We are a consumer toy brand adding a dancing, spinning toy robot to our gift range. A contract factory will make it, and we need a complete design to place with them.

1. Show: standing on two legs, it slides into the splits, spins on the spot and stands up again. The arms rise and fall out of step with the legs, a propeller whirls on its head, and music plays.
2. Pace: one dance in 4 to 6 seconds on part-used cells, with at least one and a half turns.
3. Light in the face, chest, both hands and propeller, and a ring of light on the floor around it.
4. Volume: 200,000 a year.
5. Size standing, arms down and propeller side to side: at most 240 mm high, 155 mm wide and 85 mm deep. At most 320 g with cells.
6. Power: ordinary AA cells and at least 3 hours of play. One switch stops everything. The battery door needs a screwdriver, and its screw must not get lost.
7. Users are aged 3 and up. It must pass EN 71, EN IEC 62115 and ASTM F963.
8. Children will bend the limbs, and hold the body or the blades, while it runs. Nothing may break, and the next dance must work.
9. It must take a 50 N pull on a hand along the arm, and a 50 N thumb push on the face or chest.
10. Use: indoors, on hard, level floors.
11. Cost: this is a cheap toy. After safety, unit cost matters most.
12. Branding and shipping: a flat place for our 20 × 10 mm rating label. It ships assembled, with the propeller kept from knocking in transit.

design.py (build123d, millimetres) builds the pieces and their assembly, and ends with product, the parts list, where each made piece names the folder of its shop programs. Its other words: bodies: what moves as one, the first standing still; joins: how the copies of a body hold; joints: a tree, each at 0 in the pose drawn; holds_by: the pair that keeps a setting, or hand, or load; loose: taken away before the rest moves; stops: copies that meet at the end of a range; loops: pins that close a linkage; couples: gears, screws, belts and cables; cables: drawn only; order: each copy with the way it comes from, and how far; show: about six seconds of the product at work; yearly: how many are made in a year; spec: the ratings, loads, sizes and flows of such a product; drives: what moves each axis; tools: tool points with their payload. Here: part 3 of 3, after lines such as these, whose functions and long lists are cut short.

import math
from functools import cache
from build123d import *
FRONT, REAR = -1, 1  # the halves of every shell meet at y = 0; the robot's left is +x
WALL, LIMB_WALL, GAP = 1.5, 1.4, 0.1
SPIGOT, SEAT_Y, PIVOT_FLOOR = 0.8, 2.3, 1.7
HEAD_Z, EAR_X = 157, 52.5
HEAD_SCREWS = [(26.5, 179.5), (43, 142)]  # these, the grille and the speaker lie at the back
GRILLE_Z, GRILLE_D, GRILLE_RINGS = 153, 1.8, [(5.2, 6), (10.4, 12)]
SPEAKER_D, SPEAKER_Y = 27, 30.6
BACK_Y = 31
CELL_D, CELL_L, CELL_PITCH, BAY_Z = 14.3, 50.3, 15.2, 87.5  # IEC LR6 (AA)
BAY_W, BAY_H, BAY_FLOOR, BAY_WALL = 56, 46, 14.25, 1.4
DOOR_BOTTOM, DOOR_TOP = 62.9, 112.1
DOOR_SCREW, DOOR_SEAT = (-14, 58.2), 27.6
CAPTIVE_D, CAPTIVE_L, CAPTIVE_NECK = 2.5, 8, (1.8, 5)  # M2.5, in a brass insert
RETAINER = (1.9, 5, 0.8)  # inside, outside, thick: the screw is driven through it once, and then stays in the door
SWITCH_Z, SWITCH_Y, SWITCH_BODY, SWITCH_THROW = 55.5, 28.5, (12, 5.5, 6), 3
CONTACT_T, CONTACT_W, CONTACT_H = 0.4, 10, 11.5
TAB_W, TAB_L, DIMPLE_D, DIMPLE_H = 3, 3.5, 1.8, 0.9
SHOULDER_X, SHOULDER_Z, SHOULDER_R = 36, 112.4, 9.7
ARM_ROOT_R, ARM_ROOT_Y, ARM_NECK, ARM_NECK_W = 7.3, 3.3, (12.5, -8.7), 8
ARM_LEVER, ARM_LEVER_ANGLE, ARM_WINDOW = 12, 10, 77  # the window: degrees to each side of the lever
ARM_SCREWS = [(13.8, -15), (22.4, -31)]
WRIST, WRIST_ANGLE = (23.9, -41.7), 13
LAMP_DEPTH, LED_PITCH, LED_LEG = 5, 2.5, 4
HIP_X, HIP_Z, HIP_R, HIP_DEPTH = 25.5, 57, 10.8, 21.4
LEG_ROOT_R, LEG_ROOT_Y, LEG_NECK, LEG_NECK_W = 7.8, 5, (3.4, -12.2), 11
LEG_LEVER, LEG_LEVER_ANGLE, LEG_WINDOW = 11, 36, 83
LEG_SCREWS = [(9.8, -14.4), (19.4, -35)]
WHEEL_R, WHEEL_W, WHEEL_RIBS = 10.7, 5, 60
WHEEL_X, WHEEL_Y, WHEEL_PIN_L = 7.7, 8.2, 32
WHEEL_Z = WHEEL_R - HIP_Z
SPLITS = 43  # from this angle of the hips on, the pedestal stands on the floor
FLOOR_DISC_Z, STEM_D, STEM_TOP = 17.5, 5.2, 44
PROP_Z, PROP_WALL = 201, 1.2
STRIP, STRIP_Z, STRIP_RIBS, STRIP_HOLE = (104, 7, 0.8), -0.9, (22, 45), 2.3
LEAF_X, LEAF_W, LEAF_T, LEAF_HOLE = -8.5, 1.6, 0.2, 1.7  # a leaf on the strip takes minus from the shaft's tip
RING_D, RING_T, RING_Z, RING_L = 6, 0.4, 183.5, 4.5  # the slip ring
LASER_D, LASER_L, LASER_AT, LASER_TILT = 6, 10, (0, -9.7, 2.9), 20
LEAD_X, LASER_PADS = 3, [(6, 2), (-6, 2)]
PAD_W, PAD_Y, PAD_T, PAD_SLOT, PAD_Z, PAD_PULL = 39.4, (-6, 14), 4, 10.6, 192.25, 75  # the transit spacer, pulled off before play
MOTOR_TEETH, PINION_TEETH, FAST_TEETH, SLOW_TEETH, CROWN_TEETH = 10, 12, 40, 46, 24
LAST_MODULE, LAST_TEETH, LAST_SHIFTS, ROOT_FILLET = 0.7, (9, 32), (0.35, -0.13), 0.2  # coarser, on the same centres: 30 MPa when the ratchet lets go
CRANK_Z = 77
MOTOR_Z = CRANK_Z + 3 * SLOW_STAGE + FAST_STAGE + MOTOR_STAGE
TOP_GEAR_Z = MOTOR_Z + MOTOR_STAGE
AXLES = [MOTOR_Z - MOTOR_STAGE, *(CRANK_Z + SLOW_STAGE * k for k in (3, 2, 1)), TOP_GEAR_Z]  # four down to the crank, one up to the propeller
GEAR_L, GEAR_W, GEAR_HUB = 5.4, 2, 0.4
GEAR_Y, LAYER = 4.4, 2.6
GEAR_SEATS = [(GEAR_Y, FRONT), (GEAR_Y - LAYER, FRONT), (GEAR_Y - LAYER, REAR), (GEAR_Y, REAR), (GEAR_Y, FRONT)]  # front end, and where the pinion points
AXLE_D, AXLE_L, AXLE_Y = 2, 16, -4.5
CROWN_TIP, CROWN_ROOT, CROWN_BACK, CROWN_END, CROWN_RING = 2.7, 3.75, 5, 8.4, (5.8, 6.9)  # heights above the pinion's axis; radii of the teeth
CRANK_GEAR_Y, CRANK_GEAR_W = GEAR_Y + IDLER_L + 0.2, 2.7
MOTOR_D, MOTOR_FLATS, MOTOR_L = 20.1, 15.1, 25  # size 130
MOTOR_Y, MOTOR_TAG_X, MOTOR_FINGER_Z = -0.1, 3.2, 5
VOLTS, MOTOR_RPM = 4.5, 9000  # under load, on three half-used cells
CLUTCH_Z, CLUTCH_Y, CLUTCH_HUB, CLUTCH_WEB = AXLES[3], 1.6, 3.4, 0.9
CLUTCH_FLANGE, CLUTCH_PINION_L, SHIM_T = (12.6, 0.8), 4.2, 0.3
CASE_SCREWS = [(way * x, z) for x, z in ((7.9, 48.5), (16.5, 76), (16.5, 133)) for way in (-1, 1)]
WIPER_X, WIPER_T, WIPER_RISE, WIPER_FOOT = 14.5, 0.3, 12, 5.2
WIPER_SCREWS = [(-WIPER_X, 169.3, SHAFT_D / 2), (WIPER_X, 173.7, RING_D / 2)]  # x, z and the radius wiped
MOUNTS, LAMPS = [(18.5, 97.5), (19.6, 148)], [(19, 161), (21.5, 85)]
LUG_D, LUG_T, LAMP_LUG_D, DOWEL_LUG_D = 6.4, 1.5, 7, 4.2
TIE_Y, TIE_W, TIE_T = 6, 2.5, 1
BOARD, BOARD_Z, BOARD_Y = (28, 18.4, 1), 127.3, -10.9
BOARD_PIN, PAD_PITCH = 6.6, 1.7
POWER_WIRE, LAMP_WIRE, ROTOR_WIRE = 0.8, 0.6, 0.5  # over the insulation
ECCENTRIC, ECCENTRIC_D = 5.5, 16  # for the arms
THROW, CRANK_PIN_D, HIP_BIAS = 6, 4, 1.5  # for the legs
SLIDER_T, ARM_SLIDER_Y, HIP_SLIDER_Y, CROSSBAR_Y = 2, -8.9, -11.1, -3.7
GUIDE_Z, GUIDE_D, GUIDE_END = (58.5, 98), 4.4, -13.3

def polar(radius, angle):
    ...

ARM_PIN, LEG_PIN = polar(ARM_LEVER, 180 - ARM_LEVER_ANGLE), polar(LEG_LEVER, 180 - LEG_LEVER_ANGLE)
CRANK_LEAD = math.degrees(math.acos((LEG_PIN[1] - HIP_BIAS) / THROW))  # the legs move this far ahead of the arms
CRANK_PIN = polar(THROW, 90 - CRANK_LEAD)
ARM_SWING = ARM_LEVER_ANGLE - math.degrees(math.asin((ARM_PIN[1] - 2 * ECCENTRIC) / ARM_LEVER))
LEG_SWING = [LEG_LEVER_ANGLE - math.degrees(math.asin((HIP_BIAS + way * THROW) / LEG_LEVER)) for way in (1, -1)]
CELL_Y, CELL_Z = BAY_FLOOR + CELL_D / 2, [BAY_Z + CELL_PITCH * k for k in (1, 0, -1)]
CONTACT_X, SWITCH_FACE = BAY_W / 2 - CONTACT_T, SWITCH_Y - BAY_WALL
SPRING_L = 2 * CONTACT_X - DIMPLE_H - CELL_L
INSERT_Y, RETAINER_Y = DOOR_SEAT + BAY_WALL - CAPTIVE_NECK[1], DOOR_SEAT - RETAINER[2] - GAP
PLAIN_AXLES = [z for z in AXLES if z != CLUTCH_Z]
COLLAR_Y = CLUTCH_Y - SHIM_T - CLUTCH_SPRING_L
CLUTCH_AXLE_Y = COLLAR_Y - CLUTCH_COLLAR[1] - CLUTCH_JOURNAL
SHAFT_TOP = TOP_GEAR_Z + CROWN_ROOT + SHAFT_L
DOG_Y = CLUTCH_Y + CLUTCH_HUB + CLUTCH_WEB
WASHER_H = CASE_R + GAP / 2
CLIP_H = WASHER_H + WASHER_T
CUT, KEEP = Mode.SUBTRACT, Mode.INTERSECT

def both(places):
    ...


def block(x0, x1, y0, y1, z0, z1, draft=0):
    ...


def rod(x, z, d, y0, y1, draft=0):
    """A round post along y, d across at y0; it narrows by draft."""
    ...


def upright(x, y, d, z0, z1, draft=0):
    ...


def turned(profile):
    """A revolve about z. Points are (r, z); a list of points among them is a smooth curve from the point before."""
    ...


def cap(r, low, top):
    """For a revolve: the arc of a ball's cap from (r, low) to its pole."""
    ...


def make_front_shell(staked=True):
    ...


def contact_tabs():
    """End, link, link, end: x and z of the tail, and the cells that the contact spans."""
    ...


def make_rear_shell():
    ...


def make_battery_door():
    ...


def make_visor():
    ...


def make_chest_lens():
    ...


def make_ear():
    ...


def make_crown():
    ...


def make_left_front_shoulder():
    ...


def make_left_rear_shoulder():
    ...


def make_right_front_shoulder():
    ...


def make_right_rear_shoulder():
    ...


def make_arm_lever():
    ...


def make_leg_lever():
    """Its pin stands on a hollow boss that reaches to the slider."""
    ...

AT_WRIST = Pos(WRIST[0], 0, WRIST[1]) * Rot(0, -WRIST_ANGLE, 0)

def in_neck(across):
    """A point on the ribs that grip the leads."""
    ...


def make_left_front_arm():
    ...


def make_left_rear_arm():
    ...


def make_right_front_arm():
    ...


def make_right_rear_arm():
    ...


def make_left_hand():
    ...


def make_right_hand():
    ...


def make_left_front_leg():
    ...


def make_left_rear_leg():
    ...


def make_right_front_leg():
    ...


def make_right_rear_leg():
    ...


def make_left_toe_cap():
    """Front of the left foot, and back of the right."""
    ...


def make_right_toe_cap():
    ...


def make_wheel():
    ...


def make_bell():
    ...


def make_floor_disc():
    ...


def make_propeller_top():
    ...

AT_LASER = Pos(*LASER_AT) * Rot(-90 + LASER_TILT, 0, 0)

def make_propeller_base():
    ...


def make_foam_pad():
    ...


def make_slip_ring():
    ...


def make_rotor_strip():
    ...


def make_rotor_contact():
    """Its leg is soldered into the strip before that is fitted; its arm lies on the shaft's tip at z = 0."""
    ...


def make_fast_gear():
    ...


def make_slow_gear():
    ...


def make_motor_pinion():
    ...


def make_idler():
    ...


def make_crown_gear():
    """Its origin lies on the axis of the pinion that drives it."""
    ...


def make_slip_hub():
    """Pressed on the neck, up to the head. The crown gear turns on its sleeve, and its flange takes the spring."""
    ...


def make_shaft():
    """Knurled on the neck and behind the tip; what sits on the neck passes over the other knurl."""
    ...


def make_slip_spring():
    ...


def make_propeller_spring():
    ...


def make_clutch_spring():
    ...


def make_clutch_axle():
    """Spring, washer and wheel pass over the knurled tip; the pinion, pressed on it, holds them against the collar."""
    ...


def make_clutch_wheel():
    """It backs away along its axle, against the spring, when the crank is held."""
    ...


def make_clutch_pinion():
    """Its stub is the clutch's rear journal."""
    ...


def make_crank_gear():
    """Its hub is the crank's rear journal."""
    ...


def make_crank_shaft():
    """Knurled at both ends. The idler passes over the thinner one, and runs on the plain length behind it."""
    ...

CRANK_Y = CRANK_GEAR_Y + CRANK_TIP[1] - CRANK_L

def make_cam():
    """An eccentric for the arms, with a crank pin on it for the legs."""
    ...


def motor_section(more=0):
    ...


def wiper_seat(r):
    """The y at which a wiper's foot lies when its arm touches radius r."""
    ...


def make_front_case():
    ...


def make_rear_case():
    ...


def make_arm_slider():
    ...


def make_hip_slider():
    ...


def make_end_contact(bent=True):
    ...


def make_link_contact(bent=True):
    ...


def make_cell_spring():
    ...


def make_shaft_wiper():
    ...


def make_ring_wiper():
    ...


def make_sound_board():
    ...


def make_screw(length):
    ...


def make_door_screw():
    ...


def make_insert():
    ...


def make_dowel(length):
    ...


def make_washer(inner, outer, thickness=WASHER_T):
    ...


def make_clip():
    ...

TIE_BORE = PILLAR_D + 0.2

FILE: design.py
def make_cable_tie():
    """Drawn tight round a pillar and the two leads on top of it; the tail is cut off."""
    with BuildPart() as tie:
        with BuildSketch(Plane.XZ.offset(-TIE_W)):
            with Locations((0, LAMP_WIRE / 2)):
                SlotCenterToCenter(LAMP_WIRE, TIE_BORE + 2 * TIE_T, rotation=90)
                SlotCenterToCenter(LAMP_WIRE, TIE_BORE, rotation=90, mode=CUT)
        extrude(amount=TIE_W)
        add(block(-2, 2, -1, TIE_W + 1, -TIE_BORE / 2 - 0.4, -TIE_BORE / 2 - 3.6))
    return tie.part


def make_motor():
    """Can and end cap; the shaft points to +z, the terminals to +y."""
    with BuildPart() as motor:
        extrude(motor_section(), MOTOR_L, dir=(0, 0, -1))
        add([upright(0, 0, 6.15, 0, 1.7), upright(0, 0, 10, -MOTOR_L, -MOTOR_L - 2.3),
             block(-4.25, 4.25, MOTOR_FLATS / 2, MOTOR_FLATS / 2 + 1.4, -MOTOR_L, 4.7 - MOTOR_L)])
        add([block(x - 0.75, x + 0.75, MOTOR_FLATS / 2 + 1.4, MOTOR_FLATS / 2 + 2.6, 2.2 - MOTOR_L, 2.5 - MOTOR_L)
             for x in (MOTOR_TAG_X, -MOTOR_TAG_X)])
        add([upright(0, 0, AXLE_D + 0.05, 3, -30), upright(0, 0, 13, -2, 5 - MOTOR_L)], mode=CUT)
    return motor.part


def make_motor_rotor():
    with BuildPart() as rotor:
        add([upright(0, 0, AXLE_D, 10, -28), upright(0, 0, 12.4, -2.2, 5.2 - MOTOR_L)])
    return rotor.part


def make_capacitor():
    with BuildPart() as capacitor:
        add([rod(0, 3.4, 4, -1, 1), block(-3.45, 3.45, -0.25, 0.25, 2, 2.5)] + [upright(x, 0, 0.5, 0, 2.2) for x in (MOTOR_TAG_X, -MOTOR_TAG_X)])
    return capacitor.part


def make_speaker():
    with BuildPart() as speaker:
        add(turned([(0, 1.4), (4, 1), (12.3, 0.4), (12.3, 0), (SPEAKER_D / 2, 0), (SPEAKER_D / 2, 2.2), (11, 3), (7.5, 3.4), (7.5, 6.4), (0, 6.4)]))
        add([block(x - 1, x + 1, -11, -8.6, 2.6, 3.9) for x in (2.5, -2.5)])
    return speaker.part


def make_switch():
    width, depth, height = SWITCH_BODY
    with BuildPart() as switch:
        add(block(-width / 2, width / 2, -depth, 0, -height / 2, height / 2))
        add([block(x - 0.5, x + 0.5, -depth - 3, -depth, -0.2, 0.2) for x in (-3, 0, 3)])
        add([block(-2.5 - SWITCH_THROW / 2, 2.5 + SWITCH_THROW / 2, -2.6, -0.5, -2.2, 2.2),
             block(-1.8 - SWITCH_THROW / 2, 1.8 + SWITCH_THROW / 2, -1, 1, -1.8, 1.8)], mode=CUT)
    return switch.part


def make_switch_slider():
    with BuildPart() as slider:
        add([block(-2.5, 2.5, -2.55, -0.55, -2.15, 2.15), block(-1.7, 1.7, -1, 3.9, -1.7, 1.7)])
    return slider.part


def make_led(d):
    top = 5.16 if d == 3 else 8.6
    with BuildPart() as led:
        add(turned([(0, 0), (d / 2 + 0.4, 0), (d / 2 + 0.4, 1), (d / 2, 1), (d / 2, top - d / 2), cap(d / 2, top - d / 2, top)]))
        add([block(x - 0.25, x + 0.25, -0.25, 0.25, -LED_LEG, 0) for x in (LED_PITCH / 2, -LED_PITCH / 2)])
    return led.part


def make_laser():
    with BuildPart() as laser:
        add(upright(0, 0, LASER_D, 0, LASER_L))
        add(upright(0, 0, 2.4, 0, 0.8), mode=CUT)
    return laser.part


def make_cell():
    r = CELL_D / 2
    with BuildPart() as cell:
        add(turned([(0, 0), (r - 0.4, 0), (r, 0.5), (r, CELL_L - 1.7), (r - 0.4, CELL_L - 1.2), (2.55, CELL_L - 1.2), (2.55, CELL_L), (0, CELL_L)]))
    return cell.part


# ---------------------------------------------------------------- assembly

def facing(side, x, y, z):
    """Places a piece with its z toward the front or the rear; its x stays."""
    return Pos(x, y, z) * Rot(-90 * side, 0, 0)


def at_contact(x, z):
    """Tail toward the floor of the bay, face toward the cell."""
    way = math.copysign(1, x)
    return Location(Plane((way * BAY_W / 2, BAY_FLOOR, z), (0, 0, way), (-way, 0, 0)))


def inward(way, angle):
    """Turns a lever toward the middle, and up by angle."""
    return Rot(0, -90 - way * (90 - angle), 0)


def along_cell(x, z, way):
    return Pos(x, CELL_Y, z) * Rot(0, 90 * way, 0)


LEFT_ARM, RIGHT_ARM = Pos(SHOULDER_X, 0, SHOULDER_Z), Pos(-SHOULDER_X, 0, SHOULDER_Z)
LEFT_LEG, RIGHT_LEG = Pos(HIP_X, 0, HIP_Z), Pos(-HIP_X, 0, HIP_Z)
LEFT_WRIST, RIGHT_WRIST = LEFT_ARM * AT_WRIST, RIGHT_ARM * Pos(-WRIST[0], 0, WRIST[1]) * Rot(0, WRIST_ANGLE, 0)
PROP, MOTOR, HALF_TURN = Pos(0, 0, PROP_Z), facing(REAR, 0, MOTOR_Y, MOTOR_Z) * Rot(0, 0, 180), Rot(0, 0, 180)
WHEELS = [(way * (HIP_X + WHEEL_X), side) for way in (1, -1) for side in (FRONT, REAR)]
POLES = list(zip(CELL_Z, (1, -1, 1)))  # the side of each cell's spring
GEAR_PLACES = [facing(side, 0, y + GEAR_L * (side == FRONT), z) for z, (y, side) in zip(AXLES, GEAR_SEATS)]
WIPER_PLACES = [facing(FRONT, x, wiper_seat(r), z) for x, z, r in WIPER_SCREWS]
CROWN_PLACES = [Pos(0, 0, TOP_GEAR_Z), Pos(0, 0, CRANK_Z) * Rot(0, 180, 0)]

if __name__ == "__main__":
    short_screw, screw, wiper_screw, shoulder_screw, hip_screw = (make_screw(length) for length in (6, 8, 10, 12, 14))
    fast_gear, axle, wheel_pin, tie = make_fast_gear(), make_dowel(AXLE_L), make_dowel(WHEEL_PIN_L), make_cable_tie()
    shaft, crown_gear, slip_hub, clip = make_shaft(), make_crown_gear(), make_slip_hub(), make_clip()
    ear, wheel, left_toe, right_toe = make_ear(), make_wheel(), make_left_toe_cap(), make_right_toe_cap()
    arm_lever, leg_lever = make_arm_lever(), make_leg_lever()
    end_contact, link_contact, spring, cell = make_end_contact(), make_link_contact(), make_cell_spring(), make_cell()
    lamp, hand_lamp, washer, thrust_washer = make_led(5), make_led(3), make_washer(2.7, 6), make_washer(3.2, 7)
    assembly = Compound(children=[
        Pos() * make_rear_shell(),  # Rear shell-1
        Pos() * make_front_shell(),  # Front shell-1
        Pos() * make_battery_door(),  # Battery door-1
        Pos() * make_visor(),  # Visor-1
        Pos() * make_chest_lens(),  # Chest lens-1
        Pos() * make_crown(),  # Crown-1
        *[Pos(way * EAR_X, 0, HEAD_Z) * Rot(0, 90 * way, 0) * ear for way in (1, -1)],  # Ear
        Pos() * make_left_front_shoulder(),  # Left front shoulder-1
        Pos() * make_left_rear_shoulder(),  # Left rear shoulder-1
        Pos() * make_right_front_shoulder(),  # Right front shoulder-1
        Pos() * make_right_rear_shoulder(),  # Right rear shoulder-1
        *[facing(REAR, x, SEAT_Y, z) * screw for x, z in both(HEAD_SCREWS)],  # Head screw
        *[facing(REAR, way * SHOULDER_X, ARM_ROOT_Y + PIVOT_FLOOR, SHOULDER_Z) * shoulder_screw for way in (1, -1)],  # Shoulder screw
        *[facing(REAR, way * HIP_X, LEG_ROOT_Y + PIVOT_FLOOR, HIP_Z) * hip_screw for way in (1, -1)],  # Hip screw
        facing(REAR, DOOR_SCREW[0], DOOR_SEAT + BAY_WALL, DOOR_SCREW[1]) * make_door_screw(),  # Door screw-1
        facing(REAR, DOOR_SCREW[0], INSERT_Y, DOOR_SCREW[1]) * make_insert(),  # Door insert-1
        facing(REAR, DOOR_SCREW[0], RETAINER_Y, DOOR_SCREW[1]) * make_washer(*RETAINER),  # Screw retainer-1
        LEFT_ARM * make_left_front_arm(),  # Left front arm-1
        LEFT_ARM * make_left_rear_arm(),  # Left rear arm-1
        RIGHT_ARM * make_right_front_arm(),  # Right front arm-1
        RIGHT_ARM * make_right_rear_arm(),  # Right rear arm-1
        *[place * inward(way, ARM_LEVER_ANGLE) * arm_lever for place, way in ((LEFT_ARM, 1), (RIGHT_ARM, -1))],  # Arm lever
        LEFT_WRIST * make_left_hand(),  # Left hand-1
        RIGHT_WRIST * make_right_hand(),  # Right hand-1
        *[wrist * Pos(0, 0, 1 - LAMP_DEPTH) * Rot(180, 0, 90) * hand_lamp for wrist in (LEFT_WRIST, RIGHT_WRIST)],  # Hand lamp
        *[facing(REAR, way * (SHOULDER_X + x), SEAT_Y, SHOULDER_Z + z) * screw for way in (1, -1) for x, z in ARM_SCREWS],  # Arm screw
        LEFT_LEG * make_left_front_leg(),  # Left front leg-1
        LEFT_LEG * make_left_rear_leg(),  # Left rear leg-1
        RIGHT_LEG * make_right_front_leg(),  # Right front leg-1
        RIGHT_LEG * make_right_rear_leg(),  # Right rear leg-1
        *[place * inward(way, LEG_LEVER_ANGLE) * leg_lever for place, way in ((LEFT_LEG, 1), (RIGHT_LEG, -1))],  # Leg lever
        *[place * left_toe for place in (LEFT_LEG, RIGHT_LEG * HALF_TURN)],  # Left toe cap
        *[place * right_toe for place in (RIGHT_LEG, LEFT_LEG * HALF_TURN)],  # Right toe cap
        *[facing(REAR, way * (HIP_X + x), SEAT_Y, HIP_Z + z) * screw for way in (1, -1) for x, z in LEG_SCREWS],  # Leg screw
        *[facing(side, x, side * WHEEL_Y, WHEEL_R) * wheel for x, side in WHEELS],  # Wheel
        *[facing(REAR, x, -WHEEL_PIN_L / 2, WHEEL_R) * wheel_pin for x, _ in WHEELS[::2]],  # Wheel pin
        Pos() * make_bell(),  # Bell-1
        Pos() * make_floor_disc(),  # Floor disc-1
        Pos(0, 0, FLOOR_DISC_Z + 2.4) * Rot(180, 0, 0) * screw,  # Disc screw-1
        *[place * Pos(0, 0, CROWN_ROOT) * shaft for place in CROWN_PLACES],  # Shaft
        *[place * crown_gear for place in CROWN_PLACES],  # Crown gear
        CROWN_PLACES[0] * Pos(0, 0, CROWN_BACK) * make_propeller_spring(),  # Propeller spring-1
        CROWN_PLACES[1] * Pos(0, 0, CROWN_BACK) * make_slip_spring(),  # Slip spring-1
        *[place * slip_hub for place in CROWN_PLACES],  # Slip hub
        *[place * Pos(0, 0, WASHER_H) * thrust_washer for place in CROWN_PLACES],  # Thrust washer
        *[place * Pos(0, 0, CLIP_H) * Rot(0, 0, 90) * clip for place in CROWN_PLACES],  # Shaft clip
        PROP * make_propeller_base(),  # Propeller base-1
        PROP * make_propeller_top(),  # Propeller top-1
        PROP * Pos(0, 0, STRIP_Z) * make_rotor_strip(),  # Rotor strip-1
        Pos(LEAF_X, 0, SHAFT_TOP) * make_rotor_contact(),  # Rotor contact-1
        PROP * AT_LASER * make_laser(),  # Projector-1
        Pos(0, 0, RING_Z) * make_slip_ring(),  # Slip ring-1
        Pos(0, 0, PAD_Z) * make_foam_pad(),  # Foam pad-1
        Pos() * make_front_case(),  # Front case-1
        Pos() * make_rear_case(),  # Rear case-1
        MOTOR * make_motor(),  # Motor-1
        MOTOR * make_motor_rotor(),  # Motor rotor-1
        MOTOR * Pos(0, 0, 5.5) * make_motor_pinion(),  # Motor pinion-1
        MOTOR * Pos(0, MOTOR_FLATS / 2 + 2.45, 2.5 - MOTOR_L) * make_capacitor(),  # Capacitor-1
        *[GEAR_PLACES[k] * fast_gear for k in (0, 1, 4)],  # Fast gear
        GEAR_PLACES[2] * make_slow_gear(),  # Slow gear-1
        *[facing(REAR, 0, AXLE_Y, z) * axle for z in PLAIN_AXLES],  # Axle
        facing(REAR, 0, GEAR_Y, CRANK_Z) * make_idler(),  # Idler-1
        facing(REAR, 0, CLUTCH_AXLE_Y, CLUTCH_Z) * make_clutch_axle(),  # Clutch axle-1
        facing(REAR, 0, COLLAR_Y, CLUTCH_Z) * make_clutch_spring(),  # Clutch spring-1
        facing(FRONT, 0, CLUTCH_Y, CLUTCH_Z) * make_washer(2.2, 5, SHIM_T),  # Clutch washer-1
        facing(REAR, 0, CLUTCH_Y, CLUTCH_Z) * make_clutch_wheel(),  # Clutch wheel-1
        facing(REAR, 0, DOG_Y, CLUTCH_Z) * make_clutch_pinion(),  # Clutch pinion-1
        facing(REAR, 0, CRANK_GEAR_Y, CRANK_Z) * make_crank_gear(),  # Crank gear-1
        facing(REAR, 0, CRANK_Y, CRANK_Z) * make_crank_shaft(),  # Crank shaft-1
        Pos(0, 0, CRANK_Z) * make_cam(),  # Cam-1
        Pos() * make_arm_slider(),  # Arm slider-1
        Pos() * make_hip_slider(),  # Hip slider-1
        *[facing(FRONT, 0, GUIDE_END, z) * washer for z in GUIDE_Z],  # Guide washer
        *[facing(FRONT, 0, GUIDE_END - 0.5, z) * short_screw for z in GUIDE_Z],  # Guide screw
        *[facing(FRONT, x, -LUG_T, z) * screw for x, z in CASE_SCREWS],  # Case screw
        *[facing(FRONT, x, -LUG_T, z) * screw for x, z in both(MOUNTS)],  # Mount screw
        *[Pos(x, TIE_Y, z) * tie for x, z in both(MOUNTS[:1])],  # Cable tie
        WIPER_PLACES[0] * make_shaft_wiper(),  # Shaft wiper-1
        WIPER_PLACES[1] * make_ring_wiper(),  # Ring wiper-1
        *[place * Pos(0, 0, WIPER_T) * wiper_screw for place in WIPER_PLACES],  # Wiper screw
        facing(FRONT, 0, BOARD_Y, BOARD_Z) * make_sound_board(),  # Sound board-1
        facing(FRONT, 0, BOARD_Y - BOARD[2], BOARD_Z) * short_screw,  # Board screw-1
        *[facing(FRONT, x, -LUG_T, z) * lamp for x, z in both(LAMPS)],  # Lamp
        facing(FRONT, 0, SPEAKER_Y, GRILLE_Z) * make_speaker(),  # Speaker-1
        Pos(0, SWITCH_FACE, SWITCH_Z) * make_switch(),  # Switch-1
        Pos(SWITCH_THROW / 2, SWITCH_FACE, SWITCH_Z) * make_switch_slider(),  # Switch slider-1
        *[at_contact(x, z) * end_contact for x, z, cells in contact_tabs() if cells == 1],  # End contact
        *[at_contact(x, z) * link_contact for x, z, cells in contact_tabs() if cells == 2],  # Link contact
        *[along_cell(way * CONTACT_X, z, -way) * spring for z, way in POLES],  # Cell spring
        *[along_cell(way * (CONTACT_X - SPRING_L), z, -way) * cell for z, way in POLES],  # Cell
    ])

# ---------------------------------------------------------------- product

WHITE, BLACK, BLUE = "white plastic", "black plastic", "#0a5fd0 translucent plastic"
LIMBS = [f"{hand} {side}" for hand in ("Left", "Right") for side in ("front", "rear")]


def made(material, finish, *names, **more):
    return {name: {"folder": name.lower().replace(" ", "_"), "material": material, "finish": finish, **more} for name in names}


def bought(what, *names, **more):
    return {name: {"bought": what, **more} for name in names}


def copies(name, *numbers):
    return [f"{name}-{k}" for k in numbers]


def put(names, way=None, travel=40, **more):
    return {"put": [names] if isinstance(names, str) else names, **({"from": way, "travel": travel} if way else {}), **more}


def group(name, *steps):
    return {"group": name, "steps": list(steps)}


def hinge(name, at, axis, on="body", **more):
    return {"name": name, "type": "hinge", "on": on, "moves": name, "at": at, "axis": axis, **more}


def pin_in_slot(slider, body, *at):
    return {"type": "slot", "between": [slider, body], "at": list(at), "axis": Y, "along": [1, 0, 0]}


def mesh(follows, drive, ratio, *pair):
    return {"follows": follows, "drive": drive, "ratio": ratio, "between": list(pair)}


FROM_FRONT, FROM_REAR, FROM_ABOVE, FROM_BELOW, Y, Z = [0, -1, 0], [0, 1, 0], [0, 0, 1], [0, 0, -1], [0, 1, 0], [0, 0, 1]
SIDES = [("Left", 1, 1), ("Right", -1, 2)]  # name, the sign of x, copy number
TOE_CAPS = {"Left": ("Left toe cap-1", "Right toe cap-2"), "Right": ("Right toe cap-1", "Left toe cap-2")}
WHEEL_NAMES = [f"{limb.lower()} wheel" for limb in LIMBS]
GEARS = ["Fast gear-1", "Fast gear-2", "Slow gear-1", "Clutch wheel-1", "Fast gear-3"]
SLIP_SPRINGS = {1: "Propeller spring-1", 2: "Slip spring-1"}
FAST_ON_SHAFT = {k: [spring, *(f"{name}-{k}" for name in ("Shaft", "Slip hub", "Thrust washer", "Shaft clip"))] for k, spring in SLIP_SPRINGS.items()}
CLUTCH = ["Clutch axle-1", "Clutch spring-1", "Clutch washer-1", "Clutch wheel-1", "Clutch pinion-1"]
FIRST_STEP, FAST_STEP, SLOW_STEP = FAST_TEETH / MOTOR_TEETH, FAST_TEETH / PINION_TEETH, SLOW_TEETH / PINION_TEETH
LAST_STEP = LAST_TEETH[1] / LAST_TEETH[0]
CRANK_RATIO = FIRST_STEP * FAST_STEP * SLOW_STEP ** 2 * LAST_STEP  # 697 : 1, so 13 dances a minute; the pedestal turns at 88 rpm, the propeller at 1,125
SPIN_RATIO = LAST_STEP * SLOW_STEP * PINION_TEETH / CROWN_TEETH  # turns of the pedestal in one dance
IN_BODY = {1: ["Rear shell", "Front shell", "Battery door", "Door screw", "Door insert", "Screw retainer", "Visor", "Chest lens", "Crown",
               "Front case", "Rear case", "Motor", "Capacitor", "Sound board", "Board screw", "Speaker", "Switch", "Shaft wiper", "Ring wiper",
               *(f"{limb} shoulder" for limb in LIMBS)],
           2: ["Ear", "Guide washer", "Guide screw", "Wiper screw", "End contact", "Link contact", "Shoulder screw", "Hip screw", "Cable tie"],
           3: ["Cell", "Cell spring"], 4: ["Head screw", "Mount screw", "Lamp", "Axle"], 6: ["Case screw"]}  # by the number of copies
WRIST_UP = [-math.sin(math.radians(WRIST_ANGLE)), math.cos(math.radians(WRIST_ANGLE))]


def shaft_steps(k, way):
    stack = f"Crown gear-{k}", SLIP_SPRINGS[k], f"Slip hub-{k}", f"Thrust washer-{k}"
    return [put(f"Shaft-{k}"), *(put(name, way, 45) for name in stack), put(f"Shaft clip-{k}", FROM_FRONT, 15)]


def arm_steps(hand, way, k):
    up = [way * WRIST_UP[0], 0, WRIST_UP[1]]
    return [group(f"{hand} hand", put(f"{hand} hand-1"), put(f"Hand lamp-{k}", up, 20)),
            group(f"{hand} arm", put(f"{hand} front arm-1"), put(f"Arm lever-{k}", FROM_REAR), put(f"@{hand} hand", FROM_REAR),
                  put(f"{hand} rear arm-1", FROM_REAR), put(copies("Arm screw", 2 * k - 1, 2 * k), FROM_REAR))]


def leg_steps(hand, way, k):
    return [group(f"{hand} leg back", put(f"{hand} rear leg-1"), put(f"Wheel-{2 * k}", FROM_BELOW)),
            group(f"{hand} leg", put(f"{hand} front leg-1"), put(f"Wheel-{2 * k - 1}", FROM_BELOW), put(f"Wheel pin-{k}", FROM_REAR),
                  put(f"Leg lever-{k}", FROM_REAR), put(f"@{hand} leg back", FROM_REAR),
                  put(copies("Leg screw", 2 * k - 1, 2 * k), FROM_REAR), put(TOE_CAPS[hand][0], FROM_FRONT), put(TOE_CAPS[hand][1], FROM_REAR))]


def through_tie(way):
    x, z = MOUNTS[0]
    return [(x + way * LAMP_WIRE / 2, TIE_Y + y, z + (TIE_BORE + LAMP_WIRE) / 2) for y in (TIE_W + 0.8, TIE_W / 2, -0.5)]


def round_hub(radius, y):
    """In an arm's root, behind its lever."""
    return [(x, y, z) for angle in (215, 245, 275, 300) for x, z in [polar(radius, angle)]]


def through_grip(across):
    x, z = in_neck(across)
    return x, 0, z


# Electrics. One rail: three AA cells, 4.5 V, about 0.45 A running and 1.3 A with the motor stalled. Plus runs from the
# bottom cell's end contact through the slide switch, which stops everything, to the sound board, its 0.5 A resettable
# fuse and its polarity guard; minus comes from the top cell's. From the board: the motor, straight across the rail; the
# speaker, through the chip's transistor; six self-flashing lamps, each behind its resistor; and two wipers, plus on the
# slip ring and minus on the shaft, which feed the rotor strip: its pattern chip, its five lamps and the projector.
# There are no brakes, encoders or sensors.
PADS = ["motor", "wiper", "eye +", "eye -", "speaker", "chest +", "chest -", "supply", "hand +", "hand -"]  # down each edge of the board
PAD_EDGE = BOARD[0] / 2 - 1.3

# The ways between the ends, x outward. The hands' leads are tied to the lower mounting pillars and pinched in the
# arms' necks. The loop between them lies behind lever and slider, and is drawn straight as the slider comes down
ROUTES = {"motor": [(18, -10.6, 137), (21, -14, 142), (18, -20, 152), (12, -22, 156), (8, -23, 157)],
          "ring": [(20, -10, 138), (26, -12, 147), (25, -11, 163), (19, -7.5, 174)],
          "shaft": [(19.5, -11, 137), (26, -12, 147), (25, -11, 163), (20, -7, 170)],
          "eye +": [(19, -8, 133.2), (26, -3, 138), (28, 8, 148), (24, 9, 156), (22, 6, 160)],
          "eye -": [(19, -8, 132), (24, -3, 136), (26, 9, 148), (22, 9, 156), (19, 5, 160)],
          "speaker": [(17, -7, 128), (22, 0, 130), (19, 14, 135), (9, 22, 141)],
          "chest +": [(15, -8.5, 126), (18, -3, 125.5), (19.8, 3, 121.3), (21.5, 8, 113), (22.5, 9.5, 104), (24, 9.5, 97), (24, 8, 91), (23, 5, 87.5)],
          "chest -": [(15, -8.5, 124.5), (18, -3, 124), (19, 4, 120), (20, 8, 113), (22.5, 10.8, 99), (21.5, 7, 91), (21, 5, 87.5)],
          "minus": [(15, -8.5, 123), (17, -4, 123), (17, 5, 120), (18, 10, 114.2), (21, 12, 107)],
          "switched": [(15, -8.5, 123), (17, -4, 123), (17.5, 5, 120), (19, 10, 113), (22, 11.3, 104), (27, 10, 97), (29, 8, 82), (19, 9, 66), (9, 14, 58),
                       (6, 16, 56.5)],
          "plus": [(18, 11, 68), (9, 12.8, 61.5), (3, 16, 58)],
          "hand +": [(15, -8.5, 122), (17, -4, 122), (18, 4, 119), (17.5, 9.8, 113), (18.5, 11.8, 103), *through_tie(1), (19.6, 3.4, 102.4),
                     (20.6, 3, 108)],
          "hand -": [(15, -8, 120), (16, -4, 120), (16, 3, 118), (16, 9, 114), (17, 11.9, 103.2), *through_tie(-1), (18.8, 3.2, 102.4),
                     (19.8, 2.6, 108.4)]}
IN_ARM = {"+": [(-12, 2.2, -1.6), (-8, 1.3, -2.2), *round_hub(5.55, 1.05), (5.6, 0.5, -5.2), through_grip(-0.5), (12.6, -1, -8),
                (16, -2, -10.6), (18, -2, -16.4), (18.2, -3, -24.4), (19, -2, -30.4)],
          "-": [(-12.2, 2, -0.7), (-7.8, 1.45, -1.2), *round_hub(5, 1.45), (5.8, 0.7, -4.2), through_grip(0.5), (12.6, 0, -7),
                (16, 0, -10.4), (18, -1, -16.4), (17, -2, -24.4), (18, -1, -32)]}


def pad_z(name):
    return PAD_PITCH * ((len(PADS) - 1) / 2 - PADS.index(name))


def wire(colour, d, *legs):
    """legs: (body, points); each point's direction runs from the point before it to the one after."""
    spots = [(body, Vector(*p)) for body, points in legs for p in points]
    ways = [((p - spots[max(k - 1, 0)][1]).normalized() if k else Vector())
            + ((spots[k + 1][1] - p).normalized() if k + 1 < len(spots) else Vector()) for k, (_, p) in enumerate(spots)]
    return {"d": d, "finish": f"{colour} plastic", "through": [[body, [round(v, 2) for v in p], [round(v, 3) for v in way.normalized()]]
                                                               for (body, p), way in zip(spots, ways)]}


def harness(hand, way):
    """The leads of one side, from their holes in the board to their terminals."""
    flip = lambda points: [(way * x, y, z) for x, y, z in points]
    hole = lambda pad: (PAD_EDGE, BOARD_Y + 0.45, BOARD_Z + pad_z(pad))
    lead = lambda colour, pad, route, end, d=LAMP_WIRE: wire(colour, d, ("body", flip([hole(pad), *ROUTES[route], end])))
    _, wiper_z, wiped = WIPER_SCREWS[way > 0]
    pole, tail = "red" if way > 0 else "green", (BAY_W / 2 - TAB_L, BAY_FLOOR - BAY_WALL - CONTACT_T - 0.4)
    leads = [lead(pole, "motor", "motor", (MOTOR_TAG_X + 0.8, MOTOR_Y - MOTOR_L + 2.35, MOTOR_Z + MOTOR_FLATS / 2 + 2.3), POWER_WIRE),
             lead(pole, "wiper", "ring" if way > 0 else "shaft", (WIPER_X + 1, wiper_seat(wiped) - WIPER_T - 0.3, wiper_z + 5)),
             lead("yellow", "speaker", "speaker", (2.5, SPEAKER_Y - 4.1, GRILLE_Z - 9.8))]
    for colour, sign, leg in (("red", "+", LED_PITCH / 2), ("blue", "-", -LED_PITCH / 2)):
        leads += [lead(colour, f"{zone} {sign}", f"{zone} {sign}", (x + leg, LED_LEG - LUG_T, z)) for zone, (x, z) in zip(("eye", "chest"), LAMPS)]
        in_arm = IN_ARM[sign] + [(WRIST[0] + up * WRIST_UP[0], -leg, WRIST[1] + up * WRIST_UP[1]) for up in (4, 0)]
        leads.append(wire(colour, LAMP_WIRE, ("body", flip([hole(f"hand {sign}"), *ROUTES[f"hand {sign}"]])),
                          (f"{hand.lower()} shoulder", flip([(SHOULDER_X + x, y, SHOULDER_Z + z) for x, y, z in in_arm]))))
    if way > 0:
        return leads + [lead("black", "supply", "minus", (*tail, CELL_Z[0]), POWER_WIRE)]
    tag_y = SWITCH_FACE - SWITCH_BODY[1] - 2.8
    return leads + [lead("red", "supply", "switched", (SWITCH_THROW, tag_y, SWITCH_Z), POWER_WIRE),
                    wire("red", POWER_WIRE, ("body", flip([(*tail, CELL_Z[2]), *ROUTES["plus"], (0, tag_y, SWITCH_Z)])))]


def rotor_leads():
    top, rear = PROP_Z + STRIP_Z + STRIP[2], (PROP * AT_LASER * Pos(0, 0, LASER_L)).position
    leads = [wire(colour, ROTOR_WIRE, ("propeller", [(x / 6, rear.Y, rear.Z), (x / 3, 2.6, rear.Z + 0.3), (x * 5 / 6, 3.4, rear.Z - 2.2),
                                                     (x, y, top)])) for colour, (x, y) in zip(("red", "black"), LASER_PADS)]
    return leads + [wire("red", ROTOR_WIRE, ("propeller", [(LEAD_X, 0, RING_Z + RING_L), (LEAD_X, 0, PROP_Z + STRIP_Z)]))]


def dance():
    """The feet roll apart, the body spins while the pedestal carries it, and the feet roll together again."""
    crank = math.degrees(math.acos((polar(LEG_LEVER, LEG_LEVER_ANGLE - SPLITS)[1] - HIP_BIAS) / THROW))
    down, up = crank - CRANK_LEAD, 360 - crank - CRANK_LEAD
    apart = polar(WHEEL_X, SPLITS)[0] - polar(WHEEL_Z, SPLITS)[1] - WHEEL_X
    wheels = {name: math.copysign(math.degrees(apart / WHEEL_R) + SPLITS, x) for name, (x, _) in zip(WHEEL_NAMES, WHEELS)}
    moves = [(0, down, {"pedestal slip": SPIN_RATIO * down, **wheels}), (down, up, {}),
             (up, 360, {"pedestal slip": SPIN_RATIO * (360 - up + down), **dict.fromkeys(wheels, 0)})]
    return [{"move": {"dance": end, **more}, "seconds": round((end - start) * CRANK_RATIO / MOTOR_RPM / 6, 2), "steady": True} for start, end, more in moves]


product = {
    "name": "Dancing, spinning toy robot",
    "yearly": 200000,
    "pieces": {
        **made("ABS", WHITE, "Rear shell", "Battery door", "Bell", *(f"{limb} {part}" for limb in LIMBS for part in ("arm", "leg"))),
        **made("ABS", WHITE, "Front shell", set=True),
        **made("ABS", BLACK, "Crown", "Left toe cap", "Right toe cap", "Front case", "Rear case", *(f"{limb} shoulder" for limb in LIMBS)),
        **made("ABS", "#2b282b plastic", "Ear"),
        **made("PC", BLUE, "Visor", "Chest lens", "Left hand", "Right hand", "Propeller base", "Propeller top"),
        **made("acetal (POM)", WHITE, "Fast gear", "Slow gear", "Clutch wheel", "Crank gear", "Crown gear", "Motor pinion", "Slip hub", "Cam",
               "Arm lever", "Leg lever"),
        **made("PA6", WHITE, "Idler", "Clutch pinion"),
        **made("PA6", BLACK, "Wheel", "Arm slider", "Hip slider"),
        **made("TPE", "black rubber", "Floor disc"),
        **made("foam", "#2fb5c4 plastic", "Foam pad"),
        **made("bolt steel 23MnB4", "nickel", "Shaft", "Crank shaft", "Clutch axle"),
        **made("spring steel", "nickel", "Cell spring"),
        **made("spring steel", "steel", "Slip spring", "Propeller spring", "Clutch spring"),
        **made("steel DC01", "nickel", "End contact", "Link contact", set=True),
        **made("phosphor bronze", "phosphor bronze", "Shaft wiper", "Ring wiper", "Rotor contact", flexible=True),
        **made("brass C260", "brass", "Slip ring"),
        **made("FR4", "green", "Sound board", "Rotor strip"),
        **bought("TAPPING 2.3x8", "Head screw", "Arm screw", "Leg screw", "Disc screw", "Case screw", "Mount screw"),
        **bought("captive pan head screw M2.5 x 8, 3 of thread", "Door screw", material="steel", finish="nickel", grams=0.4,
                 threads=[{"male": True, "d": CAPTIVE_D, "pitch": 0.45, "from": [0, 0, -CAPTIVE_NECK[1]], "to": [0, 0, -CAPTIVE_L]}]),
        **bought("INSERT M2.5x4", "Door insert"),
        **bought("nylon retaining washer for M2.5 screws, 5 x 0.8", "Screw retainer", material="PA6", finish=WHITE, grams=0.02, flexible=True),
        **bought("TAPPING 2.3x10", "Wiper screw"),
        **bought("TAPPING 2.3x6", "Guide screw", "Board screw"),
        **bought("TAPPING 2.3x12", "Shoulder screw"),
        **bought("TAPPING 2.3x14", "Hip screw"),
        **bought("ISO2338 2x16", "Axle"),
        **bought("ISO2338 2x32", "Wheel pin"),
        **bought("ISO7089 M2", "Clutch washer"),
        **bought("ISO7089 M2.5", "Guide washer"),
        **bought("ISO7089 M3", "Thrust washer"),
        **bought("DIN6799 2.3", "Shaft clip"),
        **bought("nylon cable tie 2.5 x 80", "Cable tie", material="PA6", finish=WHITE, grams=0.1),
        **bought("CELL AA", "Cell"),
        **bought("self-flashing LED lamp 5 mm, blue, 1.5 Hz, 3 V 20 mA", "Lamp", material="acrylic", finish="clear", grams=0.3),
        **bought("self-flashing LED lamp 3 mm, blue, 1.5 Hz, 3 V 20 mA", "Hand lamp", material="acrylic", finish="clear", grams=0.1),
        **bought("DC motor size 130, knurled shaft, 1.5 to 4.5 V, 0.25 A, 0.76 mN m", "Motor", material="steel", finish="zinc steel", grams=11),
        **bought("DC motor size 130, knurled shaft, 1.5 to 4.5 V, 0.25 A, 0.76 mN m", "Motor rotor", material="steel", finish="steel", grams=6),
        **bought("ceramic disc capacitor 100 nF 50 V", "Capacitor", material="ceramic", finish="#c9892f plastic", grams=0.1),
        **bought("speaker 27 mm, 8 ohm 0.25 W", "Speaker", material="steel", finish="zinc steel", grams=6),
        **bought("slide switch SS-12, 30 V 1 A", "Switch", material="steel", finish="zinc steel", grams=0.8),
        **bought("slide switch SS-12, 30 V 1 A", "Switch slider", material="PA6", finish="red plastic", grams=0.1),
        **bought("red laser module 6 x 10, 650 nm, class 1, 4.5 V 20 mA", "Projector", material="brass", finish="brass", grams=1),
    },
    "bodies": {
        "pedestal": ["Floor disc-1", "Bell-1", "Disc screw-1", *FAST_ON_SHAFT[2]],
        "body": [f"{name}-{k + 1}" for count, names in IN_BODY.items() for name in names for k in range(count)],
        "dance": ["Cam-1", "Crank shaft-1", "Crank gear-1"],
        "motor": ["Motor rotor-1", "Motor pinion-1"],
        **{f"gear {k}": [gear] for k, gear in enumerate(GEARS, 1)},
        "gear 4": CLUTCH,  # as one while the ratchet is in mesh
        "idler": ["Idler-1"],
        "propeller": [*FAST_ON_SHAFT[1], "Propeller base-1", "Propeller top-1", "Rotor strip-1", "Rotor contact-1", "Projector-1", "Slip ring-1"],
        "transit spacer": ["Foam pad-1"],
        "upper crown gear": ["Crown gear-1"],
        "lower crown gear": ["Crown gear-2"],
        "arm slider": ["Arm slider-1"],
        "hip slider": ["Hip slider-1"],
        # Each lever moves as one with its limb while it is clicked in
        **{f"{hand.lower()} shoulder": [f"{hand} front arm-1", f"{hand} rear arm-1", f"Arm lever-{k}", f"{hand} hand-1", f"Hand lamp-{k}",
                                        *copies("Arm screw", 2 * k - 1, 2 * k)] for hand, _, k in SIDES},
        **{f"{hand.lower()} hip": [f"{hand} front leg-1", f"{hand} rear leg-1", f"Leg lever-{k}", *TOE_CAPS[hand], f"Wheel pin-{k}",
                                   *copies("Leg screw", 2 * k - 1, 2 * k)] for hand, _, k in SIDES},
        **{name: [f"Wheel-{k}"] for k, name in enumerate(WHEEL_NAMES, 1)},
        "switch": ["Switch slider-1"],
    },
    "joins": [
        ["Visor-1", "Front shell-1", "stake"], ["Chest lens-1", "Front shell-1", "stake"], ["Battery door-1", "Rear shell-1", "snap"],
        *([f"{limb} shoulder-1", f"{limb.split()[1].title()} shell-1", "glue"] for limb in LIMBS),
        *([cap, f"{hand} {side} leg-1", "glue"] for hand in TOE_CAPS for cap, side in zip(TOE_CAPS[hand], ("front", "rear"))),
        *([f"Hand lamp-{k}", f"{hand} hand-1", "glue"] for hand, _, k in SIDES),
        *([lamp, "Front case-1", "glue"] for lamp in copies("Lamp", 1, 2, 3, 4)),
        ["Speaker-1", "Rear shell-1", "glue"], ["Switch-1", "Rear shell-1", "glue"], ["Capacitor-1", "Motor-1", "solder"],
        ["Cell spring-1", "End contact-1", "solder"], ["Cell spring-2", "Link contact-1", "solder"], ["Cell spring-3", "Link contact-2", "solder"],
        ["Motor pinion-1", "Motor rotor-1", "press"], ["Cam-1", "Crank shaft-1", "press"], ["Crank gear-1", "Crank shaft-1", "press"],
        ["Clutch pinion-1", "Clutch axle-1", "press"], ["Door insert-1", "Rear shell-1", "press"],
        *([f"Slip hub-{k}", f"Shaft-{k}", "press"] for k in (1, 2)), ["Propeller base-1", "Shaft-1", "press"], ["Bell-1", "Shaft-2", "press"],
        *([tie, "Rear shell-1", "tie"] for tie in copies("Cable tie", 1, 2)),
        ["Slip ring-1", "Propeller base-1", "glue"], ["Rotor contact-1", "Rotor strip-1", "solder"], ["Projector-1", "Propeller base-1", "glue"],
        ["Propeller top-1", "Propeller base-1", "glue"],
    ],
    "joints": [
        hinge("pedestal slip", [0, 0, CRANK_Z - CROWN_BACK], Z, "pedestal", moves="lower crown gear", holds_by=["Crown gear-2", "Shaft-2"]),
        hinge("spin", [0, 0, STEM_TOP], Z, "lower crown gear", moves="body"),
        hinge("dance", [0, 0, CRANK_Z], Y),
        hinge("motor", [0, 0, MOTOR_Z], Y),
        *(hinge(f"gear {k}", [0, 0, z], Y) for k, z in enumerate(AXLES, 1)),
        hinge("idler", [0, 0, CRANK_Z], Y),
        hinge("propeller", [0, 0, PROP_Z], Z, moves="upper crown gear"),
        hinge("propeller slip", [0, 0, TOP_GEAR_Z + CROWN_BACK], Z, "upper crown gear", moves="propeller", holds_by=["Crown gear-1", "Shaft-1"]),
        {"name": "arm slider", "type": "slide", "on": "body", "moves": "arm slider", "at": [0, ARM_SLIDER_Y, GUIDE_Z[1]], "axis": Z,
         "range": [-2 * ECCENTRIC, 0]},
        {"name": "hip slider", "type": "slide", "on": "body", "moves": "hip slider", "at": [0, HIP_SLIDER_Y, GUIDE_Z[1]], "axis": Z,
         "range": [-THROW - CRANK_PIN[1], THROW - CRANK_PIN[1]]},
        *(hinge(f"{hand.lower()} shoulder", [way * SHOULDER_X, 0, SHOULDER_Z], [0, -way, 0], range=[0, ARM_SWING]) for hand, way, _ in SIDES),
        *(hinge(f"{hand.lower()} hip", [way * HIP_X, 0, HIP_Z], [0, -way, 0], range=LEG_SWING) for hand, way, _ in SIDES),
        *(hinge(name, [x, side * (WHEEL_Y + WHEEL_W / 2), WHEEL_R], Y, name.split()[0] + " hip") for name, (x, side) in zip(WHEEL_NAMES, WHEELS)),
        {"name": "switch", "type": "slide", "on": "body", "moves": "switch", "at": [0, SWITCH_FACE, SWITCH_Z], "axis": [1, 0, 0],
         "range": [-SWITCH_THROW, 0], "holds_by": ["Switch-1", "Switch slider-1"]},
        {"name": "transit spacer", "type": "slide", "on": "pedestal", "moves": "transit spacer", "at": [0, 0, PAD_Z], "axis": Y,
         "range": [0, PAD_PULL], "loose": True},
    ],
    "stops": [{"joint": "switch", "at": at, "between": ["Switch slider-1", "Switch-1"]} for at in (-SWITCH_THROW, 0)],
    "couples": [
        mesh("gear 4", "dance", -LAST_STEP, "Clutch pinion-1", "Crank gear-1"),
        *(mesh(f"gear {k}", f"gear {k + 1}", -step, GEARS[k - 1], GEARS[k]) for k, step in ((3, SLOW_STEP), (2, SLOW_STEP), (1, FAST_STEP))),
        mesh("motor", "gear 1", -FIRST_STEP, "Motor pinion-1", GEARS[0]),
        mesh("gear 5", "motor", -1 / FIRST_STEP, GEARS[4], "Motor pinion-1"),
        mesh("propeller", "gear 5", -PINION_TEETH / CROWN_TEETH, "Crown gear-1", GEARS[4]),
        mesh("idler", "gear 4", -SLOW_STEP, "Idler-1", GEARS[3]),
        mesh("spin", "idler", -PINION_TEETH / CROWN_TEETH, "Crown gear-2", "Idler-1"),
    ],
    "loops": [
        pin_in_slot("arm slider", "dance", 0, ARM_SLIDER_Y - SLIDER_T / 2, CRANK_Z + ECCENTRIC),
        pin_in_slot("hip slider", "dance", CRANK_PIN[0], HIP_SLIDER_Y - SLIDER_T / 2, CRANK_Z + CRANK_PIN[1]),
        *(pin_in_slot("arm slider", f"{hand.lower()} shoulder", way * (SHOULDER_X + ARM_PIN[0]), CROSSBAR_Y - 0.9, SHOULDER_Z + ARM_PIN[1])
          for hand, way, _ in SIDES),
        *(pin_in_slot("hip slider", f"{hand.lower()} hip", way * (HIP_X + LEG_PIN[0]), HIP_SLIDER_Y - SLIDER_T / 2, HIP_Z + LEG_PIN[1])
          for hand, way, _ in SIDES),
    ],
    # One motor, so one drive. At its rating it gives 0.31 N m at the crank; the ratchet passes 0.2 (0.25 dry), and standing up takes 0.08
    "drives": [{"joint": "dance", "by": ["Motor-1", "Motor rotor-1"], "rated": 0.2, "peak": 0.25, "speed": round(MOTOR_RPM * 6 / CRANK_RATIO)}],
    "tools": [{"on": f"{hand} hand-1", "at": [way * (SHOULDER_X + WRIST[0]), 0, SHOULDER_Z + WRIST[1] - 18], "payload_kg": 0}
              for hand, way, _ in SIDES],
    "cables": [*harness("Left", 1), *harness("Right", -1), *rotor_leads()],
    "order": [
        group("motor", put(["Motor-1", "Motor rotor-1"]), put("Motor pinion-1", FROM_REAR)),
        group("rotor", put("Propeller base-1"), put("Slip ring-1", FROM_BELOW)),
        group("strip", put("Rotor strip-1"), put("Rotor contact-1", FROM_ABOVE, 10)),
        group("propeller", *shaft_steps(1, FROM_ABOVE), put("Crown-1", FROM_ABOVE), put("@rotor", FROM_ABOVE),
              *(put(name, FROM_ABOVE) for name in ("@strip", "Projector-1", "Propeller top-1"))),
        group("pedestal", *shaft_steps(2, FROM_BELOW), *(put(name, FROM_BELOW) for name in ("Bell-1", "Floor disc-1", "Disc screw-1"))),
        group("crank", put("Cam-1"), put("Crank shaft-1", FROM_REAR)),
        group("clutch", put(CLUTCH[0]), *(put(name, FROM_REAR) for name in CLUTCH[1:])),
        group("gearbox", put("Front case-1"), put("@motor", FROM_REAR, 50), put("Capacitor-1", FROM_ABOVE),
              put(copies("Axle", 1, 2, 3, 4), FROM_REAR), put("@propeller", FROM_REAR, 60), put("@pedestal", FROM_REAR),
              put("@crank", FROM_FRONT), put("Idler-1", FROM_REAR), put(GEARS[2], FROM_REAR), put(GEARS[1], FROM_REAR),
              put(GEARS[::4], FROM_REAR), put("@clutch", FROM_REAR), put("Crank gear-1", FROM_REAR),
              put("Rear case-1", FROM_REAR), put(copies("Case screw", *range(1, 7)), FROM_FRONT),
              put(["Shaft wiper-1", "Ring wiper-1"], path=[[0, -9, 0], [0, 0, -7], [0, -30, 0]]), put(copies("Wiper screw", 1, 2), FROM_FRONT),
              put("Sound board-1", FROM_FRONT), put("Board screw-1", FROM_FRONT), put(copies("Lamp", 1, 2, 3, 4), FROM_FRONT)),
        *(step for side in SIDES for step in arm_steps(*side) + leg_steps(*side)),
        group("front", put("Front shell-1"), put(["Visor-1", "Chest lens-1"], FROM_REAR, 50),
              put(["Left front shoulder-1", "Right front shoulder-1"], FROM_REAR)),
        *(group(f"contact {k}", put(plate), put(f"Cell spring-{k}", [-way, 0, 0], 15))
          for k, plate, (_, way) in zip((1, 2, 3), ("End contact-1", "Link contact-1", "Link contact-2"), POLES)),
        put("Rear shell-1"), *(put(name, FROM_REAR) for name in ("Door insert-1", "@contact 1", "@contact 2", "@contact 3", "End contact-2")),
        put(["Switch-1", "Switch slider-1"], FROM_FRONT), put("Speaker-1", FROM_FRONT),
        put(["Left rear shoulder-1", "Right rear shoulder-1"], FROM_FRONT),
        *(put(f"@{hand} {limb}", FROM_FRONT) for hand, _, _ in SIDES for limb in ("arm", "leg")),
        put(copies("Cable tie", 1, 2), in_place="tied"), put("@gearbox", FROM_FRONT, 70), put(copies("Mount screw", 1, 2, 3, 4), FROM_FRONT),
        # The limbs lie against their stops, and each slider goes over its cam and two pins in full view
        put("Arm slider-1", FROM_FRONT), put("Hip slider-1", FROM_FRONT),
        put(copies("Guide washer", 1, 2), FROM_FRONT), put(copies("Guide screw", 1, 2), FROM_FRONT), put(copies("Ear", 1, 2), FROM_FRONT),
        put("@front", FROM_FRONT, 50), put(copies("Head screw", 1, 2, 3, 4) + copies("Shoulder screw", 1, 2) + copies("Hip screw", 1, 2), FROM_REAR, 50),
        put(copies("Cell", 1, 2, 3), FROM_REAR), put("Screw retainer-1", FROM_REAR),
        put("Battery door-1", [0, 0.5, -0.87], turn={"at": [0, BACK_Y - WALL, DOOR_TOP], "axis": [1, 0, 0], "angle": 25}),
        put("Door screw-1", FROM_REAR), put("Foam pad-1", FROM_REAR),
    ],
    "show": [{"move": {"transit spacer": PAD_PULL}, "seconds": 0.6}, {"move": {"switch": -SWITCH_THROW}, "seconds": 0.3},
             {"light": True, "seconds": 0.4}, *dance()],
    "spec": {"size": [140, 76, 217], "grams": 290, "volts": VOLTS, "watts": 2, "run_hours": 3,
             "work": [{"drive": "dance", "by": "motor", "out": "left hip", "travel": 67, "newtons": 56, "rated": 200}],
             "loads": [{"joint": "dance", "newton_metres": 0.25}, *({"on": lens, "newtons": 50, "way": Y} for lens in ("Visor-1", "Chest lens-1")),
                       {"on": "Left hand-1", "newtons": 50, "way": [0.37, 0, -0.93]}]},
}
